We sell building kits to schools and toy shops. We want an eight-legged walking spider kit that shows children of 8 and over how a motor can drive legs.

1. Volume: 100,000 kits a year.
2. It walks straight ahead on a flat table at 30 mm/s or more. Each foot lifts at least 9 mm so that the step shows, and the body rises and falls by no more than 4.5 mm.
3. Walking, it stays within 190 mm long, 120 mm wide and 95 mm high. It weighs no more than 150 g with its cell.
4. It runs on one AA cell (IEC R6: 13.5 to 14.5 mm across, 49.2 to 50.5 mm long, plus pip at most 5.5 mm across, minus flat at least 7 mm). The cell stays in when the toy is turned over and is changed without a tool.
5. The child can switch it off without taking anything apart, and can pick it up while it runs with fingers clear of the legs.
6. The child builds the body and legs by hand, without tools or glue, and with no push above 60 N. Wired parts may come ready assembled.
7. The moving parts of the drive can be seen from outside.
8. The child can rebuild it for a shorter step with the parts in the box.
9. Toy safety to ASTM F963. Anything a child can touch holds less than 100 ppm of lead.
10. Cost: 3 US dollars ex works, without cell and box.
11. We are a toy moulding shop and buy in our metal parts. We can afford a side action in one mould at most, and we have no gluing or welding line.

---

**What the table and the child ask**

I budget 110 g for the kit and 23 g for the cell: 133 g, or 1.30 N. Walking without a controller means that half the legs must always stand while the other half swing. Three loads follow:

- Standing: four feet carry 1.30 N.
- Jam: a child holds one leg and the motor stalls into it.
- Carrying: a jerk of five times the weight, 6.5 N.

**A foot path that keeps the body level**

| Choice | Option | Result |
|---|---|---|
| Leg | Plain crank leg, oval foot path | The body drops by half the lift: 4.5 mm at 9 mm lift, which leaves nothing for play |
| | Eight-bar leg | Six moving links besides the crank, so 16 more links a kit |
| | **Six-bar leg** | Four links; about 11 mm lift, about 4 mm rise and fall |
| Motor | Across the body, spur gears only | 25 mm can plus 9.4 mm shaft; only 22.3 mm is free between the inner pins |
| | Lengthwise, crown gear | About 3:1 in the turn, so more spur reduction |
| | **Lengthwise, worm** | 16:1 in one mesh |
| Cranks | One gear a leg | Eight gears |
| | **A pin on each face** | Four gears, each pair of legs half a turn apart |

The crank throw is 6 mm. The rod is 40 mm long and is guided at 21 mm by an 18 mm lower rocker. A 28 mm upper rocker holds the hip. The foot stays down for about half a turn and travels about 32.5 mm.

The legs form two modules, 63.5 mm apart. The standing feet lie 41.15 mm to one side of the middle and 22.35 mm to the other. The nearer pair carries 1.30 × 41.15 / 63.5 = 0.84 N, and I allow for all of it on one foot.

For the shorter step the crank pins go into the gears' spare holes at 5 mm throw, which cuts it to about 26.6 mm. A second knee hole, about 6 mm further down each leg, cuts the step to about 21 mm, but misses the limits on speed and on rise and fall, so it is only an extra.

**From 7,000 rpm to a walking pace**

A 130-size 1.5 V motor turns at about 7,000 rpm under walking load. The reduction is 16 × 30/12 × 36/18 = 80 to the cross shaft, then 28/12 to the cranks: 187 in all. The cranks turn at 37.5 rpm, and 2 × 32.5 × 0.625 gives 41 mm/s.

Torque at the cross shaft, with the gearbox at an estimated 33 % efficiency:

- Rated: 0.5 × 80 × 0.33 = 13 mN m.
- Stalled on the cell: 1.61 × 80 × 0.33 = 43 mN m.
- Needed: an estimated 7.6 mN m on average with dry pivots, and 13 to 20 for a moment as the feet change. The motor slows there but has torque left.

In a jam one crank pin can take 42.6 × 28/12 / 6 = 17 N with the force square to the throw; near dead centre it is higher, which is to be tested. The rod works as a lever about its middle pivot. It passes 17 × 21/19 = 19 N to the knee and 36 N to the lower pivot. Its web, 8.4 mm deep and 1.8 mm thick, then sees about 17 MPa, below half the yield of ABS. At the short step's 5 mm throw the pin takes 42.6 × 28/12 / 5 = 20 N and the web about 20 MPa, about half the yield.

**Forty-eight pivots without tools**

Each leg has six pivots. Loose pins everywhere would mean 48 small pieces. Hip, knee, rod middle and upper pivot are therefore moulded studs with two lugs, which pass a keyhole and lock by turning. Their keyways lie outside the working angles. Blades of the mould core form the lugs through windows behind them, so no side action is needed.

A stud can't serve at the crank: the rod turns right round on it, and the keyway would line up every turn. The crank and lower pivots get split pins with finger tabs, pushed in last.

The moulded bearings are plain, with 0.2 mm of clearance. Each crank gear runs on an 18.6 mm ring, just wide enough to surround its pin bosses, so both pins clear the plates.

**One plate used four times**

At 3 dollars a kit, one mould has to make all four plates. Two identical plates face each other; the pegs and latch of one enter the holes of the other. Four arms of the deck pass through the modules. They grip the inner plates with crush ribs and latch behind the outer ones with barbs. Ribs keep the push low, where a full press fit would depend on the mould holding hundredths. Two retainers close the underside: they carry the gearbox and hook into the plates.

**Materials and processes at 100,000 a year**

| Pieces | Material | Process and what it asks |
|---|---|---|
| Deck, hoop, plates, retainers, pins, crank gears, side pinions | Translucent ABS | Injection moulding; thin walls, draft, straight opening |
| Legs, rods, rockers | Smoke ABS | Injection moulding; one design serves all eight legs |
| Gearbox shells | Clear ABS | Injection moulding, parted on the seam |
| Worm, middle gear | Acetal | Injection moulding; a side pin forms the worm's bore |
| Worm wheel, output gear | PA6 | Injection moulding; every gearbox mesh pairs acetal with nylon |
| Cross shaft | C10C steel, nickel plated | Drawn 2.5 mm hexagon cut to 77 mm |
| Contacts | Spring steel, nickel plated | Coiled from 0.7 mm wire |
| Foot sleeves | Silicone | Cut from tube |

The shaft ends can be touched. Leaded free-cutting steel would break the lead limit, and a bar that is only cut to length doesn't need it. The motor, slide switch, thermal switch, two 2 × 14 pins and three tapping screws are bought.

**Current and leads**

The cell lies in an open tray between two coiled contacts, under two clips that let the largest cell go at an estimated 5 N. Four 1.1 mm leads join contacts, motor and the two switches. Two of them are soldered to the contacts' necks before these snap into the tray. A finger on the retainer keeps the motor lead away from the crank pins.

A stalled motor turns 1.36² × 0.71 = 1.3 W into heat, within reach of fingers. A self-resetting thermal switch in the plus lead therefore lies on the motor's flat side and opens at 50 °C. A cup on the right gearbox shell holds it there; the cup opens toward the seam, so it needs no side action. The switch's leads leave downward, about 4 mm clear of the inner rods.

**Order of building**

1. In the works: press the worm and output gear on, fill and grease the gearbox, lay the thermal switch on the motor, screw the gearbox shut and solder the leads.
2. Push the gearbox up under the deck; fit contacts and hoop.
3. Build each module with the bars on its crank gears and the pointers on its pinion in one line.
4. Join each leg's links, lock it on the plate and push in its two pins.
5. Push both modules on, with their marks alike; fit retainers, sleeves and cell.

The cell comes out by hand. The tabbed pins pull out at an estimated 11 N, so the crank pins can change holes and the knees can be moved; for the inner legs, that side's retainer and then the module have to come off first, with pulls that are still to be measured. For the short step all eight crank pins move a quarter turn the same way round, seen from one side of the spider.

**Check against the brief**

| Need | Verdict |
|---|---|
| 100,000 a year | The processes suit it; cavities and press hours for 68 mouldings a kit, 6.8 million a year, are still to be worked out |
| Straight ahead at 30 mm/s | Both sides step alike off one shaft; 41 by geometry on a fresh cell; drift, slip and the pace on a part-used cell to be tested |
| Foot lift 9 mm | Met, about 11 |
| Rise and fall 4.5 mm | About 4 over the feet and 3.4 in the middle by geometry; play in the pivots may add to it, to be tested |
| 190 × 120 × 95 mm | Met: 171 with front and rear feet out, 105 over the pin tabs, 83 over the hoop |
| 150 g | Met, 133 |
| AA cell, held and changed by hand | All lengths fit; the clips' lips, 13 mm apart, hold the smallest cell by only 0.25 mm a side; clip force to be tested on that one too |
| Switch and carrying | Switch met: its lever is in reach underneath. The top of the hoop lies about 9 mm inside the nearest moving link; a child's grip, and the hoop's barbs at 6.5 N, to be tested |
| No push above 60 N | About 38 N for the ribs on the two arms of a module, plus the drag of the arms' barbs; to be tested |
| Drive visible | Met: clear gearbox shells, translucent plates and side gears |
| Shorter step | Met by geometry with the crank pins in the gears' spare holes at 5 mm throw and the knees left as they were: a step of about 26.6 mm, 2 × 26.6 × 0.625 = 33 mm/s, about 3.5 mm rise and fall and 9.8 mm lift; speed and lift pass narrowly, so what slip, a part-used cell and play in the pivots take from them is to be tested, and so are the pulls that free a retainer and a module. The second knee hole's step of about 21 mm doesn't count here: at about 26 mm/s and about 5 mm rise and fall it misses the limits of 30 mm/s and 4.5 mm |
| ASTM F963 | Lead in the shaft met by its steel; the solder and the motor's brass tags can be touched too and must keep below 100 ppm; the rest to be tested |
| 3 dollars | Not costed, which must be done before moulds are ordered; served by one motor, shared plates and legs, and snap fits |
| One side action, no glue | Met; only the worm's mould has one |

**Trade-offs I accept, and what stays open**

- There is no fuse. That stays open: a short across the motor's tags draws 1.5 / 0.39 = 3.8 A without heating the motor, so a resettable fuse in the plus lead has to be sized and added. A stall draws 1.5 / 1.10 = 1.4 A until the thermal switch opens, and again each time it closes, until the child switches off. How hot the stalled motor gets with it is to be tested before release: the switch must open before the can is too hot to touch, and stay shut while the spider walks.
- On the shortest cell the contacts press with only about 1 N.
- Play in the pivots lets a foot move sideways by up to about 4 mm.
- The cell has no finger notch.
- A module built with its marks out of line will walk badly.

design.py (build123d, millimetres) builds the pieces and their assembly, and ends with product, the parts list, where each made piece names the folder of its shop programs. Its other words: bodies: what moves as one, the first standing still; joins: how the copies of a body hold; joints: a tree, each at 0 in the pose drawn; loops: pins that close a linkage; couples: gears, screws, belts and cables; cables: drawn only; order: each copy with the way it comes from, and how far; show: about six seconds of the product at work; yearly: how many are made in a year; spec: the ratings, loads, sizes and flows of such a product; drives: what moves each axis; balances: it walks, flies, swims or balances. Part 1 of 2:

FILE: design.py
"""Eight-legged walking spider kit: one motor, a worm gearbox and two modules of four six-bar legs."""

import cmath
import math
from collections import namedtuple

from build123d import *


# x runs along the cross shaft, the motor lies toward -y. Places in a side view are complex numbers:
# distance from the cross shaft along the walk + 1j * height above it.

# ---- Fits of the mouldings
PLAY = 0.2  # running clearance across a pivot, and a link's whole end play on it
END_PLAY = 0.4  # of a gear between two mouldings
SLIP = 0.15  # clearance of a fit that only locates
GRIP = 0.06  # interference of the worm
CRUSH_GRIP, CRUSH_R, CRUSH_L = 0.08, 0.3, 1  # crush ribs of the fits that a thumb closes, 13 N a peg and 19 N an arm
HEX_GRIP, HEX_PLAY = 0.1, 0.1  # across the cross shaft's flats: in the output gear, in the pinions
DRAFT = 1
LEAD = 0.3  # lead-in chamfers
SEAT_L = 5.6  # length of a seat that has no draft

# ---- Leg linkage
CRANK_AT = 16 + 0j
LOWER_AT = 32.5 - 8j
UPPER_AT = 15.5 + 16j
THROW = 6
LOWER_L = 18
UPPER_L = 28
ROD_MID = 21
ROD_L = 40
CRANK_ANGLE = 45  # of the pins that face +x, up from rearward; their legs stand

# ---- Layers of a leg module, from its middle plane
MODULE_X = 31.75
PLATE_IN = 2.8  # inner face of a plate
PLATE_T = 1.5  # its web
PLATE_FACE = 4.8  # top of the plate's rims
WEB = 1.8
BOSS_T = 2.8
BOSS_D = 8
EYE_D, BEAD_D = 7.6, 8.2  # an eye, and the web that runs round it
EDGE_R = 0.4
LINK_SEAT = PLATE_FACE + PLAY  # the studs' pads and the crank gears' faces keep the links off the rims
JOURNAL_L = BOSS_T + PLAY
LAYER_1 = LINK_SEAT + JOURNAL_L / 2  # rod and upper rocker
LAYER_2 = LAYER_1 + BOSS_T + PLAY / 2  # leg and lower rocker

# ---- Bayonet studs
STUD_D = 3.2
LUG_SPAN, LUG_W, LUG_T = 5.2, 1.4, 1.2
UPPER_KEY = 110  # angle at which an upper rocker goes on its stud
HIP_KEY, KNEE_KEY = 90, 140  # keyways of the leg, clear of the working angles

# ---- Leg, from the hip along the thigh
KNEE = 23
SHORT_KNEE = 29 - 1.1j  # second knee hole, for an extra, still shorter stride
ANKLE = 58.5 - 13j
FOOT_ANGLE = -42
LEG_BACK = [(0, 3.7), (12, 5.2), (24, 4.5), (36, 1.6), (48, -3.9)]
LEG_BELLY = [(0, -3.7), (12, -3.9), (24, -4.5), (36, -6.5), (48, -10.1)]
LEG_RIB = [(0, 0), (12, 0.6), (24, 0), (36, -2.5), (48, -7)]
ANKLE_W = 4.2
RIB_W, RIB_T = 1.6, 2.5
TOE_D, TOE_L = 3.6, 11.4
SLEEVE_D, SLEEVE_L = 5.4, 12
SLEEVE_BORE = 3.2  # stretched over the toe

# ---- Links
UPPER_W, ROD_W, LOWER_W = 10.4, 8.4, 5.6

# ---- Split shanks of the tabbed pins and the deck's arms: prongs strained 1.2 %; a pin pushes in with 4 N and pulls out with 11 N
FRAME_SHANK, CRANK_SHANK, ARM_SHANK = 4, 3.5, 3.5
PIN_PRONG, ARM_PRONG, BARB = (7.7, 1.1), (8.5, 1.25), 0.3  # length and thickness of a prong
BARB_IN, BARB_OUT = 35, 60  # angles of the ramps
RECESS, RECESS_STEP = 1.05, 1.15  # the counterbore in which the barbs spread: its depth, and how much wider than the shank

# ---- Tabbed pins
FRAME_JOURNAL = 5.3  # bears on the hole's rim
CRANK_JOURNAL = CRANK_SHANK + RECESS_STEP - SLIP  # stands in the counterbore of the hole's near end
COLLAR_D, COLLAR_L = 7, 1.6
FLANGE_D, FLANGE_L = 8.2, 1.4
TAB_W, TAB_T, TAB_L, TAB_R = 7.8, 2.2, 6.7, 2.3
TAB_RIM, TAB_DISH = 0.9, 0.35
TAB_TILT = 15

# ---- Side plate
SADDLE_Z = 20
EAR = (14.5, 23)
FLANK = (31, 9.5)
HEEL = (37.2, -10.8)
KEEL = (31, -15.2)
RIM_W = 1.3
SOCKET_AT = (7, 13.9)
SOCKET_D, SOCKET_TOP = 6.8, 9
LOWER_BOSS_D, LOWER_BOSS_TOP = 7.2, LAYER_2 - JOURNAL_L / 2
PLATE_PEGS = [(22, 13.6), (3.6, -9.3)]
PEG_HOLE, PEG_BOSS, PEG_L = 2.3, 4.6, 3.5  # the pegs only locate
LATCH_AT = (30.5, 1)  # a latch's barbed face: it is strained 1.3 %, shuts with 3 N and is pushed aside to open
LATCH_W, LATCH_T, LATCH_BARB, LATCH_LEDGE = 3.6, 1.1, 0.4, 3.8
BLADE_T = 1.2  # of the window under a barb
HUB_BOSS_D, HUB_BOSS_TOP = 8, 6.5
RAIL_AT = (8, -12.8)
RAIL_D = 2.6
RAIL_FLAT, RAIL_HOOK = 0.9, 0.6  # a rail's flat underside, below its axis, and the ledge that it lies on

# ---- Gears: module, teeth
SIDE_M, PINION_Z, CRANK_Z = 0.8, 12, 28
SIDE_SHIFT = 0.25  # profile shift, which keeps the pinion from undercut
SIDE_FACE = 2 * PLATE_IN - END_PLAY
JOURNAL_D, JOURNAL_WALL = 18.6, 1.4
SMALL_THROW = 5  # spare pair of pin holes, for the short stride
PIN_BOSS = 6.6
HUB_D = 5.4
TIMING_BAR, POINTER = 1, (1.1, 2.1, 0.3)  # timing marks: width of a crank gear's bar; width, length and depth of a pinion's pointers
BOX_M = 0.5
WHEEL_Z, WHEEL_PINION_Z, MIDDLE_Z, MIDDLE_PINION_Z, OUTPUT_Z = 16, 12, 30, 18, 36
BOX_SHIFT = 0.3  # profile shift of the first spur stage
WORM_D, WORM_L, WORM_GAP = 5, 8.5, 2.2  # pitch diameter, length, distance from the motor's face
WORM_LEAD = math.pi * BOX_M
WORM_BORE = 7.5  # deep
PRESSURE = 20
BACKLASH = 0.2  # of a pair, in modules
MIDDLE_RISE = 3
WHEEL_SPAN = (-2, 2.2, 6.6)  # from the gearbox's seam: straight-toothed worm wheel, then its pinion
MIDDLE_SPAN = (-1, 3.6, 6.4)  # pinion, then wheel
OUTPUT_SPAN = (-0.6, 2.6)
OUTPUT_SHOULDER = 6.8
SHAFT_AF, SHAFT_L = 2.5, 77  # drawn hexagon bar
GEAR_PIN_D, GEAR_PIN_L = 2, 14  # ISO 2338

# ---- Motor, size 130
MOTOR_X, MOTOR_Y = -1.5, -30.5  # its axis and its front face
MOTOR_D, MOTOR_FLATS, MOTOR_L = 20.1, 15.1, 25
MOTOR_CAP = 2.3
MOTOR_BOSS, MOTOR_BOSS_H = 6.1, 1.6
MOTOR_REAR_BOSS, MOTOR_REAR_H = 10, 2.3
MOTOR_SHAFT, MOTOR_SHAFT_L, MOTOR_TAIL = 2, 9.4, 1  # the shaft is knurled under the worm and drawn plain
MOTOR_RPM, WALK_RPM = 8500, 7000  # free, and walking on the level
MOTOR_RATED, MOTOR_STALL = 0.0005, 0.0025  # N m
MOTOR_OHMS, SUPPLY_OHMS = 0.71, 0.39  # the winding; the cell 0.15, the contacts 0.14, switch and leads 0.05, thermal switch 0.05
BOX_EFFICIENCY = 0.33  # worm and two spur stages, greased
TAG_Z, TAG_L, TAG_W = 5.6, 2.2, 1.8
BRUSH_BLOCK = (8.6, 1.2, 5)

# ---- Gearbox
BOX_HALF, BOX_WALL = 7, 1.4
BOX_BOTTOM, BOX_TOP = -11.4, 12.8
BOX_REAR, BOX_R = 15, 3.6
CRADLE_L = 10
HOOK_W, HOOK_REACH = 14.6, 2.3
BEARING_D, BEARING_X = 8, 9.5
GEAR_BOSS_D = 4.4
SCREWS = [(-26.2, BOX_BOTTOM + BOX_R), (BOX_REAR - BOX_R, BOX_BOTTOM + BOX_R), (BOX_REAR - BOX_R, BOX_TOP - BOX_R)]
SCREW_D, SCREW_L, SCREW_PILOT, SCREW_HEAD = 2, 6, 1.6, 3.8  # pan head tapping screws
SPIGOT_D, SPIGOT_H, SCREW_SEAT, WELL_D = 4, 1, 2.4, 4.4

# ---- Slide switch
SWITCH_L, SWITCH_W, SWITCH_H = 12.7, 6.9, 8
LEVER_L, LEVER_W, LEVER_H, SWITCH_TRAVEL = 4, 3, 4, 4
SWITCH_PITCH, SWITCH_PIN = 4.7, 3.2
SWITCH_Y = BOX_REAR + SWITCH_L / 2 + PLAY
SWITCH_Z = BOX_BOTTOM + BOX_WALL + PLAY / 2 + SWITCH_H

# ---- Thermal switch: stands on the motor's flat, with both leads at its lower end
THERMAL_L, THERMAL_W, THERMAL_H, THERMAL_PITCH = 20, 7.5, 3.5, 3
THERMAL_X = MOTOR_X + (MOTOR_FLATS + THERMAL_H) / 2
THERMAL_Y = MOTOR_Y - CRADLE_L - EDGE_R - THERMAL_W / 2
CUP_WALL = 1  # of the cup that holds it

# ---- Deck
DECK_T, DECK_HALF = 1.8, 15.5
DECK_Z = SOCKET_AT[1] - DECK_T / 2
DECK_TOP = DECK_Z + DECK_T
NOSE_Y, NOSE_L, TAIL_Y, TAIL_R = -53, 36, 48, 5
TAIL_SLOT_Y, TAIL_SLOT, TAIL_PANEL, TAIL_HOLES = 42, (7, 3.5), (24, 8.5, 3.5), 15.5
TAIL_BOSS_D, TAIL_BOSS_H, TAIL_WINDOW = 3.6, 1.5, (4.4, 1.6)
NOTCH_Y, NOTCH_X, NOTCH_W, NOTCH_EYE = -31.5, 9, 1.6, 2.2
TRAY_FRONT, TRAY_REAR, TRAY_HALF, TRAY_WALL = -26, 35.5, 9.1, 1.6
TRAY_END_Z, TRAY_SIDE_Z = 27, 24.5
SADDLES = (-12, 20)
CLIP_Y, CLIP_L, CLIP_X, CLIP_Z, CLIP_TOP = 10.8, 3.8, 6.5, 26.3, 27.7  # clips that keep the cell in when the toy is turned over
CLIP_T, CLIP_SLIT = 1.4, 1  # slit free of the walls behind the gussets, they are strained 1.1 % and let the largest cell go with 5 N
GROOVE_W, GROOVE_RIB_X, GROOVE_RIB_T, GROOVE_TOP = 1.2, 4, 1.4, 26.5  # ribs behind which a contact's seat coil stands
SILL_AT, SILL, SILL_Z = 2.3, (4, 1.5), 19  # low rib before each seat coil
LIP_Z, LIP_CATCH, LIP_RAMP = 25.1, 0.3, 0.5  # lips across the grooves, which hold a seat coil down with 5 N or more
EAR_CHAMFER = 0.8  # corners of the end walls
ARM_D, ARM_COLLAR, COLLAR_T = 3.2, 5.6, 1.2
GUSSET_T, GUSSET_Z = 1.3, 22
SKIRT_X, SKIRT_T, SKIRT_FRONT, SKIRT_REAR = 8.7, 1.7, -27.4, 15
POST_X, POST_D, POST_PEG = 10, 3.8, 2.2
PAD_IN, PAD_OUT, PAD_HALF, PAD_T = 4, 14, 11, 2
RAIL_COLLAR = 4.2
KEEPER_X, KEEPER = 13, (1.2, 4, 3.5)  # finger that keeps the motor's lead clear of the cranks

# ---- Hoop, by its centre line
HOOP_PATH = [(11.2, DECK_TOP), (11.2, 30), (9.5, 37.5), (9.5, 47)]
HOOP_W, HOOP_T, HOOP_R = 2.6, 2.4, 4.5
HOOP_FOOT, HOOP_FOOT_H = (3.8, 5), 7
HOOP_TANG, HOOP_BARB = (3, 3.8), 0.35
HOOP_SPLIT, HOOP_SPLIT_H = 1, 3.2

# ---- Cell (IEC R6, AA) and its contacts
CELL_D, CELL_L, PIP_D, PIP_H = 14.3, 50.3, 5.1, 1.2
CELL_FRONT, CELL_Z = -21, 23
CELL_GRAMS = 23
WIRE_D = 0.7
NECK_R, NECK_PITCH, NECK_TURNS = 2.3, 0.8, 9  # a close-wound neck of so many half turns, which takes the lead
SEAT_R = 5
# Half turns after the neck: how far from the axis each ends, and how far it rises. Both cones end well inside
# the poles of IEC R6 (pip 5.5, flat 7 across), and press with 2.7 N; on the shortest cell, 49.2 long, with 1.0 N.
SEAT_COILS = [(SEAT_R, 0), (SEAT_R, 0), (3.3, 1.6)]
PLUS_CONE = [(2.6, 0.7), (2, 0.7), (1.6, 0.65), (1.6, 0)]
MINUS_CONE = [(3, 0.7), (2.7, 0.7), (2.4, 0.65), (2.1, 0.6), (1.8, 0.6), (1.8, 0)]
CONTACT_WALLS = {1: TRAY_FRONT + TRAY_WALL, -1: TRAY_REAR - TRAY_WALL}  # inner faces, by the way that each looks
LEAD_D = 1.1


# ---- Kinematics

def unit(degrees):
    return cmath.rect(1, math.radians(degrees))


def heading(way):
    return math.degrees(cmath.phase(way))


def xy(p):
    return p.real, p.imag


def meet(p, r, q, s):
    """The point r from p and s from q, left of the line from p to q."""
    d = abs(q - p)
    along = (r * r - s * s + d * d) / (2 * d)
    return p + (q - p) / d * complex(along, math.sqrt(r * r - along * along))


Pose = namedtuple("Pose", "crank mid knee hip thigh ankle foot")


def linkage(angle):
    """Pivots of one leg at a crank angle, and the directions of its thigh and foot."""
    crank = CRANK_AT + THROW * unit(angle)
    mid = meet(crank, ROD_MID, LOWER_AT, LOWER_L)
    knee = crank + (mid - crank) * ROD_L / ROD_MID
    hip = meet(UPPER_AT, UPPER_L, knee, KNEE)
    thigh = (knee - hip) / KNEE
    return Pose(crank, mid, knee, hip, thigh, hip + thigh * ANKLE, thigh * unit(FOOT_ANGLE))


def sole(pose):
    return (pose.ankle + SLEEVE_L * pose.foot).imag - SLEEVE_D / 2 * abs(pose.foot.real)


def meshed(phase, teeth, way, other):
    """The angle of a tooth of the other gear, which lies along way from a gear with a tooth at phase."""
    return heading(way) + 180 + 180 / other - (phase - heading(way)) * teeth / other


SHAFT_Z = -sole(linkage(CRANK_ANGLE))
MIDDLE_AT = complex(-math.sqrt((BOX_M * (MIDDLE_PINION_Z + OUTPUT_Z) / 2) ** 2 - MIDDLE_RISE**2), MIDDLE_RISE)
WHEEL_RISE = (WORM_D + BOX_M * WHEEL_Z) / 2
WHEEL_AT = complex(MIDDLE_AT.real - math.sqrt((BOX_M * (WHEEL_PINION_Z + MIDDLE_Z) / 2) ** 2 - (WHEEL_RISE - MIDDLE_RISE) ** 2), WHEEL_RISE)
SHAFT_PHASE = -CRANK_ANGLE * CRANK_Z / PINION_Z  # at crank angle 0 the timing marks of a module lie in one line
MIDDLE_PHASE = meshed(SHAFT_PHASE, OUTPUT_Z, MIDDLE_AT, MIDDLE_PINION_Z)
WHEEL_PHASE = meshed(MIDDLE_PHASE, MIDDLE_Z, WHEEL_AT - MIDDLE_AT, WHEEL_PINION_Z)
WORM_PHASE = (-WHEEL_Z * (WHEEL_PHASE - 270) - 360 * (WHEEL_AT.real - MOTOR_Y - WORM_GAP) / WORM_LEAD) % 360
BOX_RATIO = WHEEL_Z * MIDDLE_Z / WHEEL_PINION_Z * OUTPUT_Z / MIDDLE_PINION_Z

ON_BASE = (Align.CENTER, Align.CENTER, Align.MIN)


# ---- Features that several pieces share

def post(at, d, start, end, draft=DRAFT):
    """A round boss or core pin along z, d across at start and drafted toward end."""
    tip = d / 2 - abs(end - start) * math.tan(math.radians(draft))
    with BuildPart() as pin:
        with BuildSketch(Plane((*at, 0), x_dir=(1, 0, 0), z_dir=(0, -1, 0))):
            Polygon(*[(0, start), (d / 2, start), (tip, end), (0, end)][::1 if end > start else -1], align=None)
        revolve(axis=Axis((*at, 0), (0, 0, 1)))
    return pin.part


def mouth(at, d, z, way, lead=LEAD):
    """The lead-in of a hole whose mouth lies at z and looks up (1) or down (-1)."""
    return post(at, d + 2 * lead, z, z - way * lead, 45)


def crush_ribs(at, circle, count, start, end):
    """Ribs along z with their middles on that circle; each has a lead-in beyond end."""
    with BuildPart() as ribs:
        for k in range(count):
            middle = xy(complex(*at) + circle / 2 * unit(360 * k / count))
            add(post(middle, 2 * CRUSH_R, start, end, 0))
            add(post(middle, 2 * CRUSH_R, end, end + math.copysign(EDGE_R, end - start), 30))
    return ribs.solids()


def split_shank(d, length, prong_l, prong_t):
    """From z = 0 down a hole of that length; the barbs at +x and -x spread in the hole's recess."""
    slope = math.tan(math.radians(BARB_OUT))
    crest, tip = length - RECESS + SLIP / 3 + BARB / slope, length - SLIP
    with BuildPart() as shank:
        add(post((0, 0), d, 0, -crest, 0))
        for reach, ramp in (((BARB + SLIP) / slope, BARB_OUT), (crest - tip, BARB_IN)):
            with BuildSketch(Plane.XY.offset(-crest)):
                SlotOverall(d + SLIP + 2 * BARB, d - SLIP)
            extrude(amount=reach, taper=ramp)
        with BuildSketch(Plane.XZ):
            with Locations((0, -tip)):
                SlotOverall(2 * prong_l, d - 2 * prong_t, rotation=90)
        extrude(amount=d, both=True, mode=Mode.SUBTRACT)
    return shank.part


def shank_hole(at, d, entry, far, middle, either_way=False):
    """The hole of a split shank: a straight seat round middle, the barbs' recess at far, and a lead-in or a second recess at entry."""
    way = 1 if entry > far else -1
    with BuildPart() as hole:
        add(post(at, d + SLIP, middle - SEAT_L / 2, middle + SEAT_L / 2, 0))
        for end, out, recessed in ((entry, way, either_way), (far, -way, True)):
            add(post(at, d + SLIP, middle + out * SEAT_L / 2, end, -0.6 * DRAFT))
            add(post(at, d + RECESS_STEP, end - out * RECESS, end, -DRAFT) if recessed else mouth(at, d + SLIP, end, out, PLAY))
    return hole.part


def lug_window(at, angle, seat):
    """The room of the blade that forms a stud's lugs from behind."""
    with BuildPart() as window:
        with BuildSketch(Plane.XY.offset(seat + JOURNAL_L)):
            with Locations(at):
                SlotOverall(LUG_SPAN + PLAY / 2, LUG_W + PLAY / 2, rotation=angle)
        extrude(amount=-JOURNAL_L - 2 * BOSS_T, taper=-2 * DRAFT)
    return window.part


def stud(at, angle, back, seat):
    """A pivot stud with two lugs, for a link that lies on the face at seat."""
    with BuildPart() as pivot:
        add(post(at, STUD_D, back, seat + JOURNAL_L + LUG_T, 0))
        chamfer(pivot.faces().sort_by(Axis.Z)[-1].edges(), LEAD)
        with BuildSketch(Plane.XY.offset(seat + JOURNAL_L)):
            with Locations(at):
                SlotOverall(LUG_SPAN, LUG_W, rotation=angle)
        extrude(amount=LUG_T, taper=5 * DRAFT)
    return pivot.part


def keyhole(at, angle):
    with BuildSketch() as hole:
        with Locations(at):
            Circle((STUD_D + PLAY) / 2)
            SlotOverall(LUG_SPAN + 2 * PLAY, LUG_W + 1.5 * PLAY, rotation=angle)
    return hole.sketch


def link_boss(at, d, thickness=BOSS_T):
    with BuildPart() as boss:
        with Locations(at):
            Cylinder(d / 2, thickness)
        fillet(boss.edges().filter_by(GeomType.CIRCLE), EDGE_R)
    return boss.part


def blade(length, end, width):
    """The web of a link: end wide at both pivots, swelling to width between them."""
    with BuildPart() as web:
        with BuildSketch():
            with BuildLine():
                ThreePointArc((0, end / 2), (length / 2, width / 2), (length, end / 2))
                ThreePointArc((0, -end / 2), (length / 2, -width / 2), (length, -end / 2))
                Line((0, end / 2), (0, -end / 2))
                Line((length, end / 2), (length, -end / 2))
            make_face()
        extrude(amount=WEB / 2, both=True)
        fillet([e for e in web.edges() if e.length > 0.9 * length], EDGE_R)
    return web.part


def gear_outline(module, teeth, shift=0):
    """Involute teeth with their share of the backlash; one tooth points along +x."""
    pitch = module * teeth / 2
    base = pitch * math.cos(math.radians(PRESSURE))
    tip, root = pitch + module * (1 + shift), pitch - module * (1.25 - shift)
    low = max(base, root)

    def involute(r):
        pressure = math.acos(base / r)
        return math.tan(pressure) - pressure

    def flank(r):
        thickness = module * (math.pi / 2 + 2 * shift * math.tan(math.radians(PRESSURE)) - BACKLASH / 2)
        return math.degrees(thickness / (2 * pitch) + involute(pitch) - involute(max(r, low)))

    edges, step = [], 360 / teeth
    for k in range(teeth):
        at = lambda r, angle: Vector(*xy(r * unit(k * step + angle)))
        for side in (-1, 1):
            edges.append(Edge.make_three_point_arc(*(at(r, side * flank(r)) for r in (root, pitch, tip))))
        edges.append(Edge.make_three_point_arc(at(tip, -flank(tip)), at(tip, 0), at(tip, flank(tip))))
        edges.append(Edge.make_three_point_arc(at(root, flank(root)), at(root, step / 2), at(root, step - flank(root))))
    outline = Face(Wire(edges))
    return outline if outline.normal_at().Z > 0 else -outline


def toothed(module, teeth, start, end, shift=0):
    with BuildPart() as wheel:
        with BuildSketch(Plane.XY.offset(start)):
            add(gear_outline(module, teeth, shift))
        extrude(amount=end - start)
    return wheel.part


def hexagon(flats):
    with BuildSketch() as section:
        RegularPolygon(flats / 2, 6, major_radius=False)
    return section.sketch


# ---- Legs and links: flat in XY, studs toward +z

def make_leg():
    foot = unit(FOOT_ANGLE)
    back, belly = xy(ANKLE + 0.5j * ANKLE_W * foot), xy(ANKLE - 0.5j * ANKLE_W * foot)
    knees = [(KNEE, 0), xy(SHORT_KNEE)]
    with BuildPart() as leg:
        with BuildSketch():
            with BuildLine():
                Spline(*LEG_BACK, back)
                Spline(*LEG_BELLY, belly)
                Line(back, belly)
                Line(LEG_BACK[0], LEG_BELLY[0])
            make_face()
        extrude(amount=WEB / 2, both=True)
        fillet(leg.edges().filter_by(GeomType.BSPLINE), EDGE_R)
        with BuildSketch():  # rib on both faces
            with BuildLine():
                sides = [Spline(*[(x, y + side * RIB_W / 2) for x, y in LEG_RIB], xy(ANKLE + 0.5j * side * RIB_W * foot)) for side in (1, -1)]
                for end in (0, 1):
                    Line(sides[0] @ end, sides[1] @ end)
            make_face()
        extrude(amount=RIB_T / 2, both=True)
        add(link_boss((0, 0), BEAD_D, WEB))
        add([link_boss(at, EYE_D) for at in ((0, 0), *knees)])
        with BuildPart() as toe:
            with Locations(Plane(xy(ANKLE), z_dir=(*xy(foot), 0))):
                Cylinder(TOE_D / 2, TOE_L, align=ON_BASE)
            fillet(toe.faces().sort_by(Axis.X)[-1].edges(), 0.4 * TOE_D)
        for hole in (keyhole((0, 0), HIP_KEY), *(keyhole(at, KNEE_KEY) for at in knees)):
            extrude(hole, BOSS_T, both=True, mode=Mode.SUBTRACT)
    return leg.part


UPPER_STUDS = [((UPPER_L, 0), 90)]
ROD_STUDS = [((ROD_MID, 0), 0), ((ROD_L, 0), 0)]


def make_upper_rocker():
    with BuildPart() as rocker:
        add(blade(UPPER_L, BOSS_D - 2 * EDGE_R, UPPER_W))
        add([link_boss((x, 0), BOSS_D) for x in (0, UPPER_L)])
        extrude(keyhole((0, 0), 0), BOSS_T, both=True, mode=Mode.SUBTRACT)
        for at, angle in UPPER_STUDS:
            add(lug_window(at, angle, BOSS_T / 2), mode=Mode.SUBTRACT)
            add(stud(at, angle, -BOSS_T / 2, BOSS_T / 2))
    return rocker.part


def make_rod():
    with BuildPart() as rod:
        add(blade(ROD_L, EYE_D - EDGE_R, ROD_W))
        add([link_boss((0, 0), BOSS_D), link_boss((ROD_MID, 0), EYE_D - 2 * EDGE_R), link_boss((ROD_L, 0), BOSS_D)])
        Hole((CRANK_JOURNAL + PLAY) / 2)
        for at, angle in ROD_STUDS:
            add(lug_window(at, angle, BOSS_T / 2), mode=Mode.SUBTRACT)
            add(stud(at, angle, -BOSS_T / 2, BOSS_T / 2))
    return rod.part


def make_lower_rocker():
    with BuildPart() as rocker:
        with Locations((LOWER_L / 2, 0)):
            Box(LOWER_L, LOWER_W, WEB)
        fillet(rocker.edges().filter_by(Axis.X), EDGE_R)
        for x in (0, LOWER_L):
            add(link_boss((x, 0), BEAD_D, WEB))
            add(link_boss((x, 0), EYE_D))
        Hole((FRAME_JOURNAL + PLAY) / 2)
        extrude(keyhole((LOWER_L, 0), 0), BOSS_T, both=True, mode=Mode.SUBTRACT)
    return rocker.part


def make_foot_sleeve():
    with BuildPart() as sleeve:
        with BuildSketch():
            Circle(SLEEVE_D / 2)
            Circle(SLEEVE_BORE / 2, mode=Mode.SUBTRACT)
        extrude(amount=SLEEVE_L)
    return sleeve.part


def tabbed_pin(shank, journal_d, length, sunk=0):
    """Along z with the hole's mouth on z = 0 and its shoulder sunk so far below; the finger tab lies in XZ."""
    r, head = journal_d / 2, JOURNAL_L + COLLAR_L + FLANGE_L
    with BuildPart() as pin:
        with BuildSketch(Plane.XZ) as turned:
            Polygon((0, -sunk), (r, -sunk), (r, JOURNAL_L), (COLLAR_D / 2, JOURNAL_L + PLAY / 8), (COLLAR_D / 2, JOURNAL_L + COLLAR_L),
                    (FLANGE_D / 2, JOURNAL_L + COLLAR_L + PLAY / 2), (FLANGE_D / 2, head - PLAY), (0, head), align=None)
            fillet(turned.vertices().group_by(Axis.X)[-1], EDGE_R)
        revolve(axis=Axis.Z)
        with Locations((0, 0, -sunk)):
            add(split_shank(shank, length - sunk, *PIN_PRONG))
        with BuildPart() as tab:
            with BuildSketch(Plane.XZ) as outline:
                with Locations((0, head - FLANGE_L / 2)):
                    Rectangle(TAB_W, TAB_L + FLANGE_L / 2, align=(Align.CENTER, Align.MIN))
                fillet(outline.vertices().group_by(Axis.Y)[-1], TAB_R)
            extrude(amount=TAB_T / 2, both=True)
            fillet([e for e in tab.edges().filter_by(Plane.XZ) if e.center().Z > head], EDGE_R)
            for side in (1, -1):  # a shallow dish for the fingertip
                with BuildSketch(Plane.XZ.offset(side * TAB_T / 2)) as dish:
                    with Locations((0, head + TAB_L / 2)):
                        Rectangle(TAB_W - 2 * TAB_RIM, TAB_L - 2 * TAB_RIM)
                    fillet(dish.vertices().group_by(Axis.Y)[-1], TAB_R - TAB_RIM)
                extrude(amount=-side * TAB_DISH, taper=20, mode=Mode.SUBTRACT)
    return pin.part


def make_frame_pin():
    return tabbed_pin(FRAME_SHANK, FRAME_JOURNAL, LOWER_BOSS_TOP)


def make_crank_pin():
    return tabbed_pin(CRANK_SHANK, CRANK_JOURNAL, 2 * LINK_SEAT, RECESS)


# ---- Side modules: z = 0 is the module's middle plane

PLATE_STUDS = [((end * UPPER_AT.real, UPPER_AT.imag), 90 + end * (UPPER_KEY - 90)) for end in (1, -1)]


def both_ends(x, y):
    return [(x, y), (-x, y)]


def plate_outline(inset):
    (ear, flank, heel, keel), saddle = (complex(*p) for p in (EAR, FLANK, HEEL, KEEL)), (0, SADDLE_Z - inset)
    corners = [ear - inset * (0.2 + 1.1j), flank - inset * (0.85 + 0.5j), heel - inset * (1 - 0.5j), keel - inset * (0.35 - 1j)]
    ears, flanks, heels, keels = (both_ends(*xy(p)) for p in corners)
    with BuildSketch() as outline:
        with BuildLine():
            ThreePointArc(ears[0], saddle, ears[1])
            for k in (0, 1):
                ThreePointArc(ears[k], flanks[k], heels[k])
                Line(heels[k], keels[k])
            Line(*keels)
        make_face()
        fillet(outline.vertices(), BOSS_D / 2 - inset)
    return outline.sketch


def latch_window():
    """The room of the blade that forms the latch's barb through its own plate."""
    catch = -LATCH_LEDGE - PLAY / 2
    with BuildPart() as window:
        with BuildSketch(Plane.XY.offset(catch)):
            with Locations(LATCH_AT):
                Rectangle(BLADE_T, LATCH_W + PLAY, align=(Align.MIN, Align.CENTER))
        extrude(amount=PLATE_FACE - catch, taper=-0.6 * DRAFT)
    return window.part


def latch():
    """Reaches from a plate through its twin; the blade's room is still to be taken from it."""
    x, y = LATCH_AT
    crest = x + PLAY / 2 + LATCH_BARB
    with BuildPart() as arm:
        with BuildSketch(Plane.XY.offset(-LATCH_LEDGE)):
            with Locations((crest, y)):
                Rectangle(LATCH_T + LATCH_BARB, LATCH_W - SLIP, align=(Align.MAX, Align.CENTER))
        extrude(amount=LATCH_LEDGE + PLATE_IN, taper=-0.6 * DRAFT)
        extrude(arm.faces().sort_by(Axis.Z)[0], amount=PLATE_FACE - LATCH_LEDGE)
        ramp = unit(-BARB_IN)
        split(bisect_by=Plane((crest, y, -LATCH_LEDGE - LEAD), z_dir=(ramp.real, 0, ramp.imag)), keep=Keep.BOTTOM)
    return arm.part


def make_side_plate():
    """Two of these face each other: the pegs and the latch at +x of one enter the holes at -x of the other."""
    face, (rail, rail_z) = PLATE_IN + PLATE_T, RAIL_AT
    cranks, lowers, sockets = both_ends(*xy(CRANK_AT)), both_ends(*xy(LOWER_AT)), both_ends(*SOCKET_AT)
    with BuildPart() as plate:
        with BuildSketch(Plane.XY.offset(PLATE_IN)):
            add(plate_outline(0))
        extrude(amount=PLATE_FACE - PLATE_IN)
        fillet(plate.faces().sort_by(Axis.Z)[-1].edges(), EDGE_R)
        with BuildSketch(Plane.XY.offset(face)):  # sunk field, which leaves a rim and rings round the bearings
            add(plate_outline(RIM_W))
            for places, d in ((cranks, JOURNAL_D), (both_ends(*RAIL_AT), RAIL_D)):
                with Locations(*places):
                    Circle(d / 2 + RIM_W + PLAY, mode=Mode.SUBTRACT)
        extrude(amount=PLATE_T, mode=Mode.SUBTRACT)
        for places, d, top in ((lowers, LOWER_BOSS_D, LOWER_BOSS_TOP), (sockets, SOCKET_D, SOCKET_TOP)):
            add([post(at, d, PLATE_IN, end) for at in places for end in (0, top)])
        add(post((0, 0), HUB_BOSS_D, PLATE_IN, HUB_BOSS_TOP))
        add([post(at, BOSS_D, PLATE_IN, LINK_SEAT) for at, _ in PLATE_STUDS])
        for x, y in PLATE_PEGS:
            add([post(at, PEG_BOSS, PLATE_IN, 0) for at in both_ends(x, y)])
            add(post((x, y), PEG_HOLE - SLIP, 0, LEAD - PEG_L, 0))
            add(post((x, y), PEG_HOLE - SLIP, LEAD - PEG_L, -PEG_L, 45))
            add(post((x, y), PEG_HOLE, PLATE_FACE, PLATE_T, 2 * DRAFT), mode=Mode.SUBTRACT)  # cores out the peg's boss
            add(mouth((-x, y), PEG_HOLE, 0, -1), mode=Mode.SUBTRACT)
        for places, d in ((cranks, JOURNAL_D + PLAY), ([(0, 0)], HUB_D + PLAY), ([(-x, y) for x, y in PLATE_PEGS], PEG_HOLE)):
            with Locations(*places):
                Hole(d / 2)
        add(post((0, 0), HUB_D + PLAY, PLATE_FACE, HUB_BOSS_TOP, -DRAFT), mode=Mode.SUBTRACT)
        add([shank_hole(at, FRAME_SHANK, LOWER_BOSS_TOP, 0, PLATE_IN + PLATE_T / 2) for at in lowers], mode=Mode.SUBTRACT)
        add([shank_hole(at, ARM_SHANK, 0, SOCKET_TOP, PLATE_IN + PLATE_T / 2) for at in sockets], mode=Mode.SUBTRACT)
        add([mouth(at, JOURNAL_D + PLAY, PLATE_IN, -1) for at in cranks] + [mouth((0, 0), HUB_D + PLAY, PLATE_IN, -1)], mode=Mode.SUBTRACT)
        with BuildSketch() as notch:  # a rail springs inward past the hook, and comes to lie on its ledge
            inner, outer = rail - RAIL_D / 2 - RAIL_HOOK - 2 * PLAY, rail + (RAIL_D + PLAY) / 2
            hook, ledge, roof = rail + RAIL_D / 2 - RAIL_HOOK, rail_z - RAIL_FLAT - PLAY, rail_z + (RAIL_D + PLAY) / 2
            Polygon((inner, KEEL[1]), (outer, KEEL[1]), (hook, ledge - EDGE_R), (hook, ledge), (outer, ledge), (outer, roof), (inner, roof), align=None)
            fillet(notch.vertices().group_by(Axis.Y)[-1], RAIL_D / 2)
            mirror(about=Plane.YZ)
        extrude(amount=SOCKET_TOP, mode=Mode.SUBTRACT)
        for at, angle in PLATE_STUDS:
            add(lug_window(at, angle, LINK_SEAT), mode=Mode.SUBTRACT)
            add(stud(at, angle, PLATE_IN, LINK_SEAT))
        add(latch())
        add(latch_window(), mode=Mode.SUBTRACT)
        for start, ledge in ((PLATE_IN, 0), (LATCH_LEDGE, BLADE_T)):  # window for the twin's latch, and the sunk ledge on which it catches
            with BuildSketch(Plane.XY.offset(start)):
                with Locations((-LATCH_AT[0] - PLAY / 2 - ledge, LATCH_AT[1])):
                    Rectangle(LATCH_T + LATCH_BARB + LEAD + ledge, LATCH_W + PLAY, align=(Align.MIN, Align.CENTER))
            extrude(amount=face - start, mode=Mode.SUBTRACT)
    return plate.part


# Timing: a module is built with the bars of both crank gears and the pointers of the pinion in one line, which meshes each pointed
# tooth with the gap at a bar's end. The pins go into the holes at the bars. While its bars are level, so are two corners of a module's
# hexagon, and both modules go on the shaft in step.
CRANK_HOLES = [(THROW, 0), (-THROW, 0), (0, SMALL_THROW), (0, -SMALL_THROW)]  # each latches a pin from either face


def journal(d, side, end):
    """The part of a side gear that runs in a plate."""
    with BuildPart() as ring:
        add(post((0, 0), d, side * SIDE_FACE / 2, side * end, 1.5 * DRAFT))
        chamfer(ring.faces().sort_by(Axis.Z)[-1 if side > 0 else 0].edges(), PLAY)
    return ring.part


def make_crank_gear():
    with BuildPart() as gear:
        add(toothed(SIDE_M, CRANK_Z, -SIDE_FACE / 2, SIDE_FACE / 2, -SIDE_SHIFT), rotation=(0, 0, 180 / CRANK_Z))
        for side in (1, -1):
            add(journal(JOURNAL_D, side, LINK_SEAT))
            with BuildPart(mode=Mode.SUBTRACT):  # cored out round the pin bosses and the timing bar
                add(post((0, 0), JOURNAL_D - 2 * JOURNAL_WALL, side * LINK_SEAT, side * WEB / 2))
                add([post(at, PIN_BOSS, 0, side * LINK_SEAT) for at in CRANK_HOLES], mode=Mode.SUBTRACT)
                with BuildSketch(Plane.XY.offset(side * PLATE_FACE)):
                    Rectangle(2 * THROW, TIMING_BAR)
                extrude(amount=-side * PLATE_FACE, taper=-DRAFT, mode=Mode.SUBTRACT)
        add([shank_hole(at, CRANK_SHANK, LINK_SEAT, -LINK_SEAT, 0, either_way=True) for at in CRANK_HOLES], mode=Mode.SUBTRACT)
    return gear.part


def make_side_pinion():
    wide, long, deep = POINTER
    with BuildPart() as pinion:
        add(toothed(SIDE_M, PINION_Z, -SIDE_FACE / 2, SIDE_FACE / 2, SIDE_SHIFT))
        add([journal(HUB_D, side, PLATE_FACE) for side in (1, -1)])
        extrude(hexagon(SHAFT_AF + HEX_PLAY), SEAT_L / 2, both=True, mode=Mode.SUBTRACT)
        for side in (1, -1):  # the hexagon opens toward both mouths
            extrude(Pos(0, 0, side * SEAT_L / 2) * hexagon(SHAFT_AF + HEX_PLAY), side * (PLATE_FACE - SEAT_L / 2), taper=-3 * DRAFT, mode=Mode.SUBTRACT)
            with BuildSketch(Plane.XY.offset(side * SIDE_FACE / 2)):  # timing pointers on two opposite teeth
                with PolarLocations(HUB_D / 2 + LEAD, 2):
                    Polygon((0, -wide / 2), (long, 0), (0, wide / 2), align=None)
            extrude(amount=-side * deep, mode=Mode.SUBTRACT)
    return pinion.part


# ---- Body: origin on the cross shaft, axes as the robot's

def rod_along_x(y, z, steps):
    """A round arm along x; steps are (x, radius) along its outline."""
    with BuildPart() as arm:
        with BuildSketch(Plane((0, y, z))):
            Polygon((steps[-1][0], 0), *steps[::-1], (steps[0][0], 0), align=None)
        revolve(axis=Axis((0, y, z), (1, 0, 0)))
    return arm.part


def clip_window(side):
    """The room of the blade that forms a cell clip's lip and inner face through the tray's floor."""
    with BuildPart() as window:
        with BuildSketch(Plane.XY.offset(CLIP_Z)):
            with Locations((side * CLIP_X, CLIP_Y)):
                Rectangle(2 * (TRAY_HALF - CLIP_T - CLIP_X), CLIP_L + PLAY)
        extrude(amount=DECK_Z - CLIP_Z, taper=-0.7 * DRAFT)
    return window.part


def cell_clip(side):
    """A finger that stands free in a gap of the tray's side; the blade's room is still to be taken from it."""
    with BuildPart() as finger:
        with BuildSketch(Plane.XY.offset(DECK_TOP)):
            foot = CLIP_X - (CLIP_Z - DECK_TOP) * math.tan(math.radians(0.6 * DRAFT))
            with Locations((side * (foot + TRAY_HALF) / 2, CLIP_Y)):
                Rectangle(TRAY_HALF - foot, CLIP_L)
        extrude(amount=CLIP_TOP - DECK_TOP, taper=0.6 * DRAFT)
        ramp = unit(BARB_IN)
        split(bisect_by=Plane((side * CLIP_X, 0, CLIP_Z + LEAD), z_dir=(-side * ramp.real, 0, ramp.imag)), keep=Keep.BOTTOM)
    return finger.part


LIP_X, LIP_OUT = SEAT_R + WIRE_D / 2 - LIP_CATCH, TRAY_HALF - TRAY_WALL
GROOVES = [y + way * GROOVE_W / 2 for way, y in CONTACT_WALLS.items()]


def lip_windows():
    """The rooms of the blades that form the lips' undersides through the tray's floor."""
    with BuildPart() as windows:
        with BuildSketch(Plane.XY.offset(LIP_Z)):
            with Locations(*[at for y in GROOVES for at in both_ends((LIP_X + LIP_OUT) / 2, y)]):
                Rectangle(LIP_OUT - LIP_X + LEAD, GROOVE_W + LEAD + PLAY)
        extrude(amount=DECK_Z - LIP_Z, taper=-0.6 * DRAFT)
    return windows.solids()


def make_deck():
    arm_y, arm_z = SOCKET_AT
    shoulder, seat = MODULE_X - SOCKET_TOP, SOCKET_TOP - PLATE_IN - (PLATE_T + SEAT_L) / 2
    tray_y, tray_l = (TRAY_FRONT + TRAY_REAR) / 2, TRAY_REAR - TRAY_FRONT
    slot, guide = (BEARING_D + PLAY) / 2, BOX_HALF + PLAY / 2
    with BuildPart() as half:  # arms, gussets and skirt of one side
        for y in (arm_y, -arm_y):
            add(rod_along_x(y, arm_z, [(TRAY_HALF + ARM_D, DECK_T / 3), (DECK_HALF - LEAD, ARM_D / 2), (shoulder - COLLAR_T, ARM_D / 2),
                                       (shoulder - COLLAR_T, ARM_COLLAR / 2), (shoulder, ARM_COLLAR / 2), (shoulder, ARM_D / 2),
                                       (MODULE_X - 2 * LEAD, ARM_D / 2), (MODULE_X, ARM_SHANK / 2)]))
            with Locations(Plane((shoulder, y, arm_z), x_dir=(0, 1, 0), z_dir=(-1, 0, 0))):  # ribbed in a module's inner plate
                add(crush_ribs((0, 0), ARM_SHANK + SLIP + CRUSH_GRIP - 2 * CRUSH_R, 4, -seat, -seat - CRUSH_L))
            with Locations(Plane((MODULE_X, y, arm_z), x_dir=(0, 1, 0), z_dir=(-1, 0, 0))):  # barbed behind its outer one
                add(split_shank(ARM_SHANK, SOCKET_TOP, *ARM_PRONG))
            with BuildPart() as gusset:
                with BuildSketch(Plane.XY.offset(arm_z)):
                    with Locations(((TRAY_HALF - TRAY_WALL / 2 + shoulder - LEAD) / 2, y)):
                        Rectangle(shoulder - LEAD - TRAY_HALF + TRAY_WALL / 2, GUSSET_T + PLAY)
                extrude(amount=GUSSET_Z - arm_z, taper=DRAFT)
                split(bisect_by=Plane((TRAY_HALF, 0, GUSSET_Z), z_dir=(GUSSET_Z - arm_z - ARM_D / 2, 0, shoulder - TRAY_HALF)), keep=Keep.BOTTOM)
        with BuildPart() as skirt:
            with BuildSketch(Plane.XY.offset(DECK_Z)):
                out = SKIRT_X + SKIRT_T
                for a, b in ((SKIRT_FRONT, -slot), (slot, SKIRT_REAR)):  # channels, whose flanges guide the gearbox
                    Polygon((guide, a), (out, a), (out, b), (guide, b), (guide, b - SKIRT_T), (SKIRT_X, b - SKIRT_T), (SKIRT_X, a + SKIRT_T), (guide, a + SKIRT_T), align=None)
            extrude(amount=BOX_BOTTOM - DECK_Z, taper=0.6 * DRAFT)
            fillet(skirt.edges().filter_by(Axis.X).group_by(Axis.Z)[0].sort_by(Axis.Y)[0], SKIRT_T / 2)
        for y in (RAIL_AT[0], -RAIL_AT[0]):
            add(post((POST_X, y), POST_D, DECK_Z, BOX_BOTTOM, 0.6 * DRAFT))
            add(post((POST_X, y), POST_PEG, BOX_BOTTOM, BOX_BOTTOM - PAD_T - LEAD, 0))
            add(post((POST_X, y), POST_PEG, BOX_BOTTOM - PAD_T - LEAD, BOX_BOTTOM - PAD_T - 2 * LEAD, 45))
    with BuildPart() as deck:
        with BuildSketch(Plane.XY.offset(DECK_Z)) as plan:
            with Locations((0, NOSE_Y + NOSE_L)):
                Rectangle(2 * DECK_HALF, TAIL_Y - NOSE_Y - NOSE_L, align=(Align.CENTER, Align.MIN))
            fillet(plan.vertices().group_by(Axis.Y)[-1], TAIL_R)
            with Locations((0, NOSE_Y + NOSE_L)):
                Ellipse(DECK_HALF, NOSE_L)
        extrude(amount=DECK_T)
        with BuildPart() as tray:
            with BuildSketch(Plane.XY.offset(DECK_TOP)):
                with Locations((0, tray_y)):
                    RectangleRounded(2 * TRAY_HALF, tray_l, TRAY_WALL / 2)
            extrude(amount=TRAY_END_Z - DECK_TOP, taper=0.6 * DRAFT)
            with BuildSketch(Plane.XY.offset(DECK_TOP)):
                with Locations((0, tray_y)):
                    Rectangle(2 * (TRAY_HALF - TRAY_WALL), tray_l - 2 * TRAY_WALL)
            extrude(amount=TRAY_END_Z - DECK_TOP, taper=-0.6 * DRAFT, mode=Mode.SUBTRACT)
            with BuildSketch(Plane.XY.offset(TRAY_SIDE_Z)):  # the sides are lower than the ends
                with Locations((0, tray_y)):
                    Rectangle(2 * DECK_HALF, tray_l - 2 * TRAY_WALL + EDGE_R)
            extrude(amount=TRAY_END_Z - TRAY_SIDE_Z, taper=-DRAFT, mode=Mode.SUBTRACT)
            with BuildSketch(Plane.XZ):  # slots for the contacts' necks, with flared mouths
                neck = NECK_R + (WIRE_D + SLIP) / 2
                with Locations((0, TRAY_END_Z)):
                    SlotCenterToCenter(2 * (TRAY_END_Z - CELL_Z), 2 * neck, rotation=90)
                    Polygon((0, -neck - EAR_CHAMFER), (neck + EAR_CHAMFER, 0), (-neck - EAR_CHAMFER, 0), align=None)
                with Locations((TRAY_HALF, TRAY_END_Z)):  # and the ears' corners
                    Polygon((0, 0), (-EAR_CHAMFER, 0), (0, -EAR_CHAMFER), align=None)
                mirror(about=Plane.YZ)
            extrude(amount=TAIL_Y, both=True, mode=Mode.SUBTRACT)
            with BuildSketch(Plane.XY.offset(DECK_TOP)):  # gaps for the cell clips
                with Locations((0, CLIP_Y)):
                    Rectangle(2 * DECK_HALF, CLIP_L + 2 * CLIP_SLIT)
            extrude(amount=TRAY_END_Z - DECK_TOP, taper=-0.6 * DRAFT, mode=Mode.SUBTRACT)
        with BuildPart() as saddles:
            with BuildSketch(Plane.XY.offset(DECK_TOP)):
                with Locations(*[(0, y) for y in SADDLES]):
                    Rectangle(2 * TRAY_HALF - TRAY_WALL, GUSSET_T)
            extrude(amount=CELL_Z - CELL_D / 4 - DECK_TOP, taper=DRAFT)
            with Locations((0, tray_y, CELL_Z)):
                Cylinder(CELL_D / 2, tray_l, rotation=(90, 0, 0), mode=Mode.SUBTRACT)
        add([cell_clip(side) for side in (1, -1)])
        for (way, wall), groove in zip(CONTACT_WALLS.items(), GROOVES):  # each contact drops in behind two ribs and a sill, and snaps under two lips
            with BuildSketch(Plane.XY.offset(DECK_TOP)):
                with Locations(*both_ends((GROOVE_RIB_X + LIP_OUT + EDGE_R) / 2, wall + way * (GROOVE_W + GROOVE_RIB_T / 2))):
                    Rectangle(LIP_OUT + EDGE_R - GROOVE_RIB_X, GROOVE_RIB_T)
            extrude(amount=GROOVE_TOP - DECK_TOP, taper=0.6 * DRAFT)
            with BuildSketch(Plane.XY.offset(DECK_TOP)):
                with Locations((0, wall + way * SILL_AT)):
                    Rectangle(*SILL)
            extrude(amount=SILL_Z - DECK_TOP, taper=0.6 * DRAFT)
            with BuildSketch(Plane.XZ.offset(-groove)):
                Polygon((LIP_X, LIP_Z), (LIP_OUT, LIP_Z), (LIP_OUT, GROOVE_TOP), (LIP_X + LIP_RAMP, GROOVE_TOP), (LIP_X, LIP_Z + LEAD), align=None)
                mirror(about=Plane.YZ)
            extrude(amount=GROOVE_W / 2 + EDGE_R, both=True)
        add([clip_window(side) for side in (1, -1)] + lip_windows(), mode=Mode.SUBTRACT)
        add([post(at, TAIL_BOSS_D, DECK_Z, DECK_Z - TAIL_BOSS_H) for at in both_ends(TAIL_HOLES / 2, TAIL_SLOT_Y)])
        add(half.part)
        add(mirror(half.part, Plane.YZ, mode=Mode.PRIVATE))
        with BuildSketch(Plane.XY.offset(DECK_TOP)):  # sunk panel on the tail
            with Locations((0, TAIL_SLOT_Y)):
                RectangleRounded(*TAIL_PANEL)
        extrude(amount=-EDGE_R, taper=20, mode=Mode.SUBTRACT)
        with BuildSketch(Plane.XY.offset(DECK_Z)):
            with Locations((0, TAIL_SLOT_Y)):
                Rectangle(*TAIL_SLOT)
            with Locations((0, TRAY_REAR + LEAD)):
                Rectangle(*TAIL_WINDOW, align=(Align.CENTER, Align.MIN))
            with Locations(*both_ends(HOOP_PATH[0][0], 0)):
                Rectangle(*(size + PLAY for size in HOOP_TANG))
            with Locations(*both_ends(DECK_HALF, NOTCH_Y)):  # notches for a lead
                SlotCenterToCenter(2 * (DECK_HALF - NOTCH_X), NOTCH_W)
            with Locations(*both_ends(NOTCH_X, NOTCH_Y)):
                Circle(NOTCH_EYE / 2)
        extrude(amount=DECK_T, mode=Mode.SUBTRACT)
        add([post(at, SCREW_PILOT, DECK_TOP, DECK_Z - TAIL_BOSS_H, 0) for at in both_ends(TAIL_HOLES / 2, TAIL_SLOT_Y)], mode=Mode.SUBTRACT)
    return deck.part


def make_hoop():
    """Flat in XY; each foot ends in a split tang whose two barbs catch under the deck, however the hoop is gripped."""
    neck, catch, tip = HOOP_TANG[0] / 2, DECK_Z - PLAY, DECK_Z - PLAY - DECK_T
    barb, feet = neck + PLAY / 2 + HOOP_BARB, [x for x, _ in both_ends(*HOOP_PATH[0])]
    edge = [(neck, DECK_TOP), (neck, catch), (barb, catch), (barb, catch - LEAD), (neck - PLAY / 2, tip)]
    with BuildPart() as hoop:
        with BuildLine() as path:
            Polyline(*HOOP_PATH, *[(-x, y) for x, y in HOOP_PATH[::-1]])
            fillet(path.vertices().sort_by(Axis.Y)[2:], HOOP_R)
        with BuildSketch(Plane(HOOP_PATH[0], x_dir=(1, 0, 0), z_dir=(0, 1, 0))):
            RectangleRounded(HOOP_W, HOOP_T, 2 * EDGE_R)
        sweep(path=path.wire())
        for x in feet:  # flared feet, which stand on the deck
            for height, size in ((0, HOOP_FOOT), (HOOP_FOOT_H, (HOOP_W - 2 * EDGE_R, HOOP_T - 2 * EDGE_R))):
                with BuildSketch(Plane((x, DECK_TOP + height), x_dir=(1, 0, 0), z_dir=(0, 1, 0))):
                    Rectangle(*size)
            loft()
        with BuildSketch():
            with Locations(*[(x, 0) for x in feet]):
                Polygon(*edge[::-1], *[(-x, y) for x, y in edge], align=None)
        extrude(amount=HOOP_TANG[1] / 2, both=True)
        with BuildSketch():
            with Locations(*[(x, tip) for x in feet]):
                SlotOverall(2 * (DECK_TOP + HOOP_SPLIT_H - tip), HOOP_SPLIT, rotation=90)
        extrude(amount=HOOP_FOOT[1], both=True, mode=Mode.SUBTRACT)
    return hoop.part

def make_retainer():
    """Its pad carries the gearbox; its two rails lie on the plates' hooks, and their collars hold the inner plate between them."""
    rail_y, rail_z = RAIL_AT
    collars = (MODULE_X - PLATE_FACE - SLIP - COLLAR_T, MODULE_X - PLATE_IN + SLIP)
    with BuildPart() as retainer:
        with BuildSketch(Plane.XY.offset(BOX_BOTTOM)):
            with Locations(((PAD_IN + PAD_OUT) / 2, 0)):
                RectangleRounded(PAD_OUT - PAD_IN, 2 * PAD_HALF, PAD_T)
        extrude(amount=-PAD_T)
        with BuildSketch(Plane.XY.offset(BOX_BOTTOM)):
            with Locations((KEEPER_X, 0)):
                RectangleRounded(*KEEPER[:2], EDGE_R)
        extrude(amount=KEEPER[2], taper=DRAFT)
        for y in (rail_y, -rail_y):
            with BuildSketch(Plane.YZ.offset(PAD_OUT - PAD_T)):
                with Locations((y, rail_z)):
                    Circle(RAIL_D / 2)
                    Rectangle(2 * RAIL_D, RAIL_D, align=(Align.CENTER, Align.MIN), mode=Mode.INTERSECT)
                    Rectangle(RAIL_D, RAIL_FLAT, align=(Align.CENTER, Align.MAX))
            extrude(amount=MODULE_X + PLATE_FACE - PAD_OUT + PAD_T)
            add([rod_along_x(y, rail_z, [(x, RAIL_COLLAR / 2), (x + COLLAR_T, RAIL_COLLAR / 2)]) for x in collars])
            with Locations((POST_X, y, rail_z)):
                Hole(POST_PEG / 2 + PLAY)
            add(mouth((POST_X, y), POST_PEG + 2 * PLAY, BOX_BOTTOM, 1), mode=Mode.SUBTRACT)
            add(crush_ribs((POST_X, y), POST_PEG - CRUSH_GRIP + 2 * CRUSH_R, 3, BOX_BOTTOM - PAD_T, BOX_BOTTOM - PAD_T + CRUSH_L))
    return retainer.part


def contact_turns(cone):
    """The start of a contact's wire, and each half turn as (radius, rise); z = 0 is the inside of the tray's wall."""
    reach = [NECK_R] * (NECK_TURNS + 1) + [r for r, _ in SEAT_COILS + cone]
    rises = [NECK_PITCH / 2] * NECK_TURNS + [rise for _, rise in SEAT_COILS + cone]
    return (NECK_R, 0, WIRE_D / 2 - NECK_TURNS * NECK_PITCH / 2), [((a + b) / 2, rise) for a, b, rise in zip(reach, reach[1:], rises)]


def coiled_contact(cone):
    """Neck, seat coil and cone in one length of nickel-plated spring wire, at its free length."""
    (x, _, z), turns = contact_turns(cone)
    points = [(x, 0, z)]
    for k, (r, rise) in enumerate(turns):
        way = (-1) ** k
        points += [(x - way * r * (1 - math.cos(t * math.pi / 6)), way * r * math.sin(t * math.pi / 6), z + rise * t / 6) for t in range(1, 7)]
        x, z = x - 2 * way * r, z + rise
    with BuildPart() as contact:
        with BuildLine():
            path = Spline(*points)
        with BuildSketch(Plane(path @ 0, z_dir=path % 0)):
            Circle(WIRE_D / 2)
        sweep(path=path, is_frenet=True)
    return contact.part


def make_plus_contact():
    """Its cone is drawn 0.95 into the cell's pip, on which it presses."""
    return coiled_contact(PLUS_CONE)


def make_minus_contact():
    """Its cone is drawn 0.95 into the middle of the cell's flat pole, on which it presses."""
    return coiled_contact(MINUS_CONE)


# ---- Gearbox: x along the robot, y up, z = 0 on the seam, which holds the motor's axis

def motor_section(grow):
    with BuildSketch() as section:
        Circle(MOTOR_D / 2 + grow)
        Rectangle(MOTOR_D + 2 * grow + 1, MOTOR_FLATS + 2 * grow, mode=Mode.INTERSECT)
    return section.sketch


def drafted(x0, x1, y0, y1, r, depth, edge=0):
    """A block that stands on the seam and narrows away from it; edge rounds its far face."""
    with BuildPart() as block:
        with BuildSketch():
            with Locations(((x0 + x1) / 2, (y0 + y1) / 2)):
                RectangleRounded(x1 - x0, y1 - y0, r)
        extrude(amount=depth, taper=DRAFT)
        if edge:
            fillet(block.faces().sort_by(Axis.Z)[-1 if depth > 0 else 0].edges(), edge)
    return block.part


def cradle(grow, x0, x1, side):
    """Half of the motor's outline, grown by so much, from x0 to x1."""
    with BuildPart() as half:
        with BuildSketch(Plane.YZ.offset(x0)):
            add(motor_section(grow))
        extrude(amount=x1 - x0)
        add(drafted(x0, x1, -MOTOR_D, MOTOR_D, EDGE_R, side * MOTOR_D), mode=Mode.INTERSECT)
    return half.part


def shell_depth(side):
    return BOX_HALF - side * MOTOR_X


def seam_notches():
    with BuildPart() as notches:
        with Locations((MOTOR_Y, 0)):  # seat of the motor's boss
            Cylinder((MOTOR_BOSS + PLAY) / 2, 4 * BOX_WALL, rotation=(0, 90, 0))
        with Locations((SWITCH_Y, BOX_BOTTOM)):  # slot for the switch's lever
            Box(LEVER_L + SWITCH_TRAVEL + 1, 3 * BOX_WALL, LEVER_W + 1)
        with Locations((SWITCH_Y, SWITCH_Z)):  # and for its pins
            Box(2 * SWITCH_PITCH + 2, 3 * BOX_WALL, 2)
    return notches.part
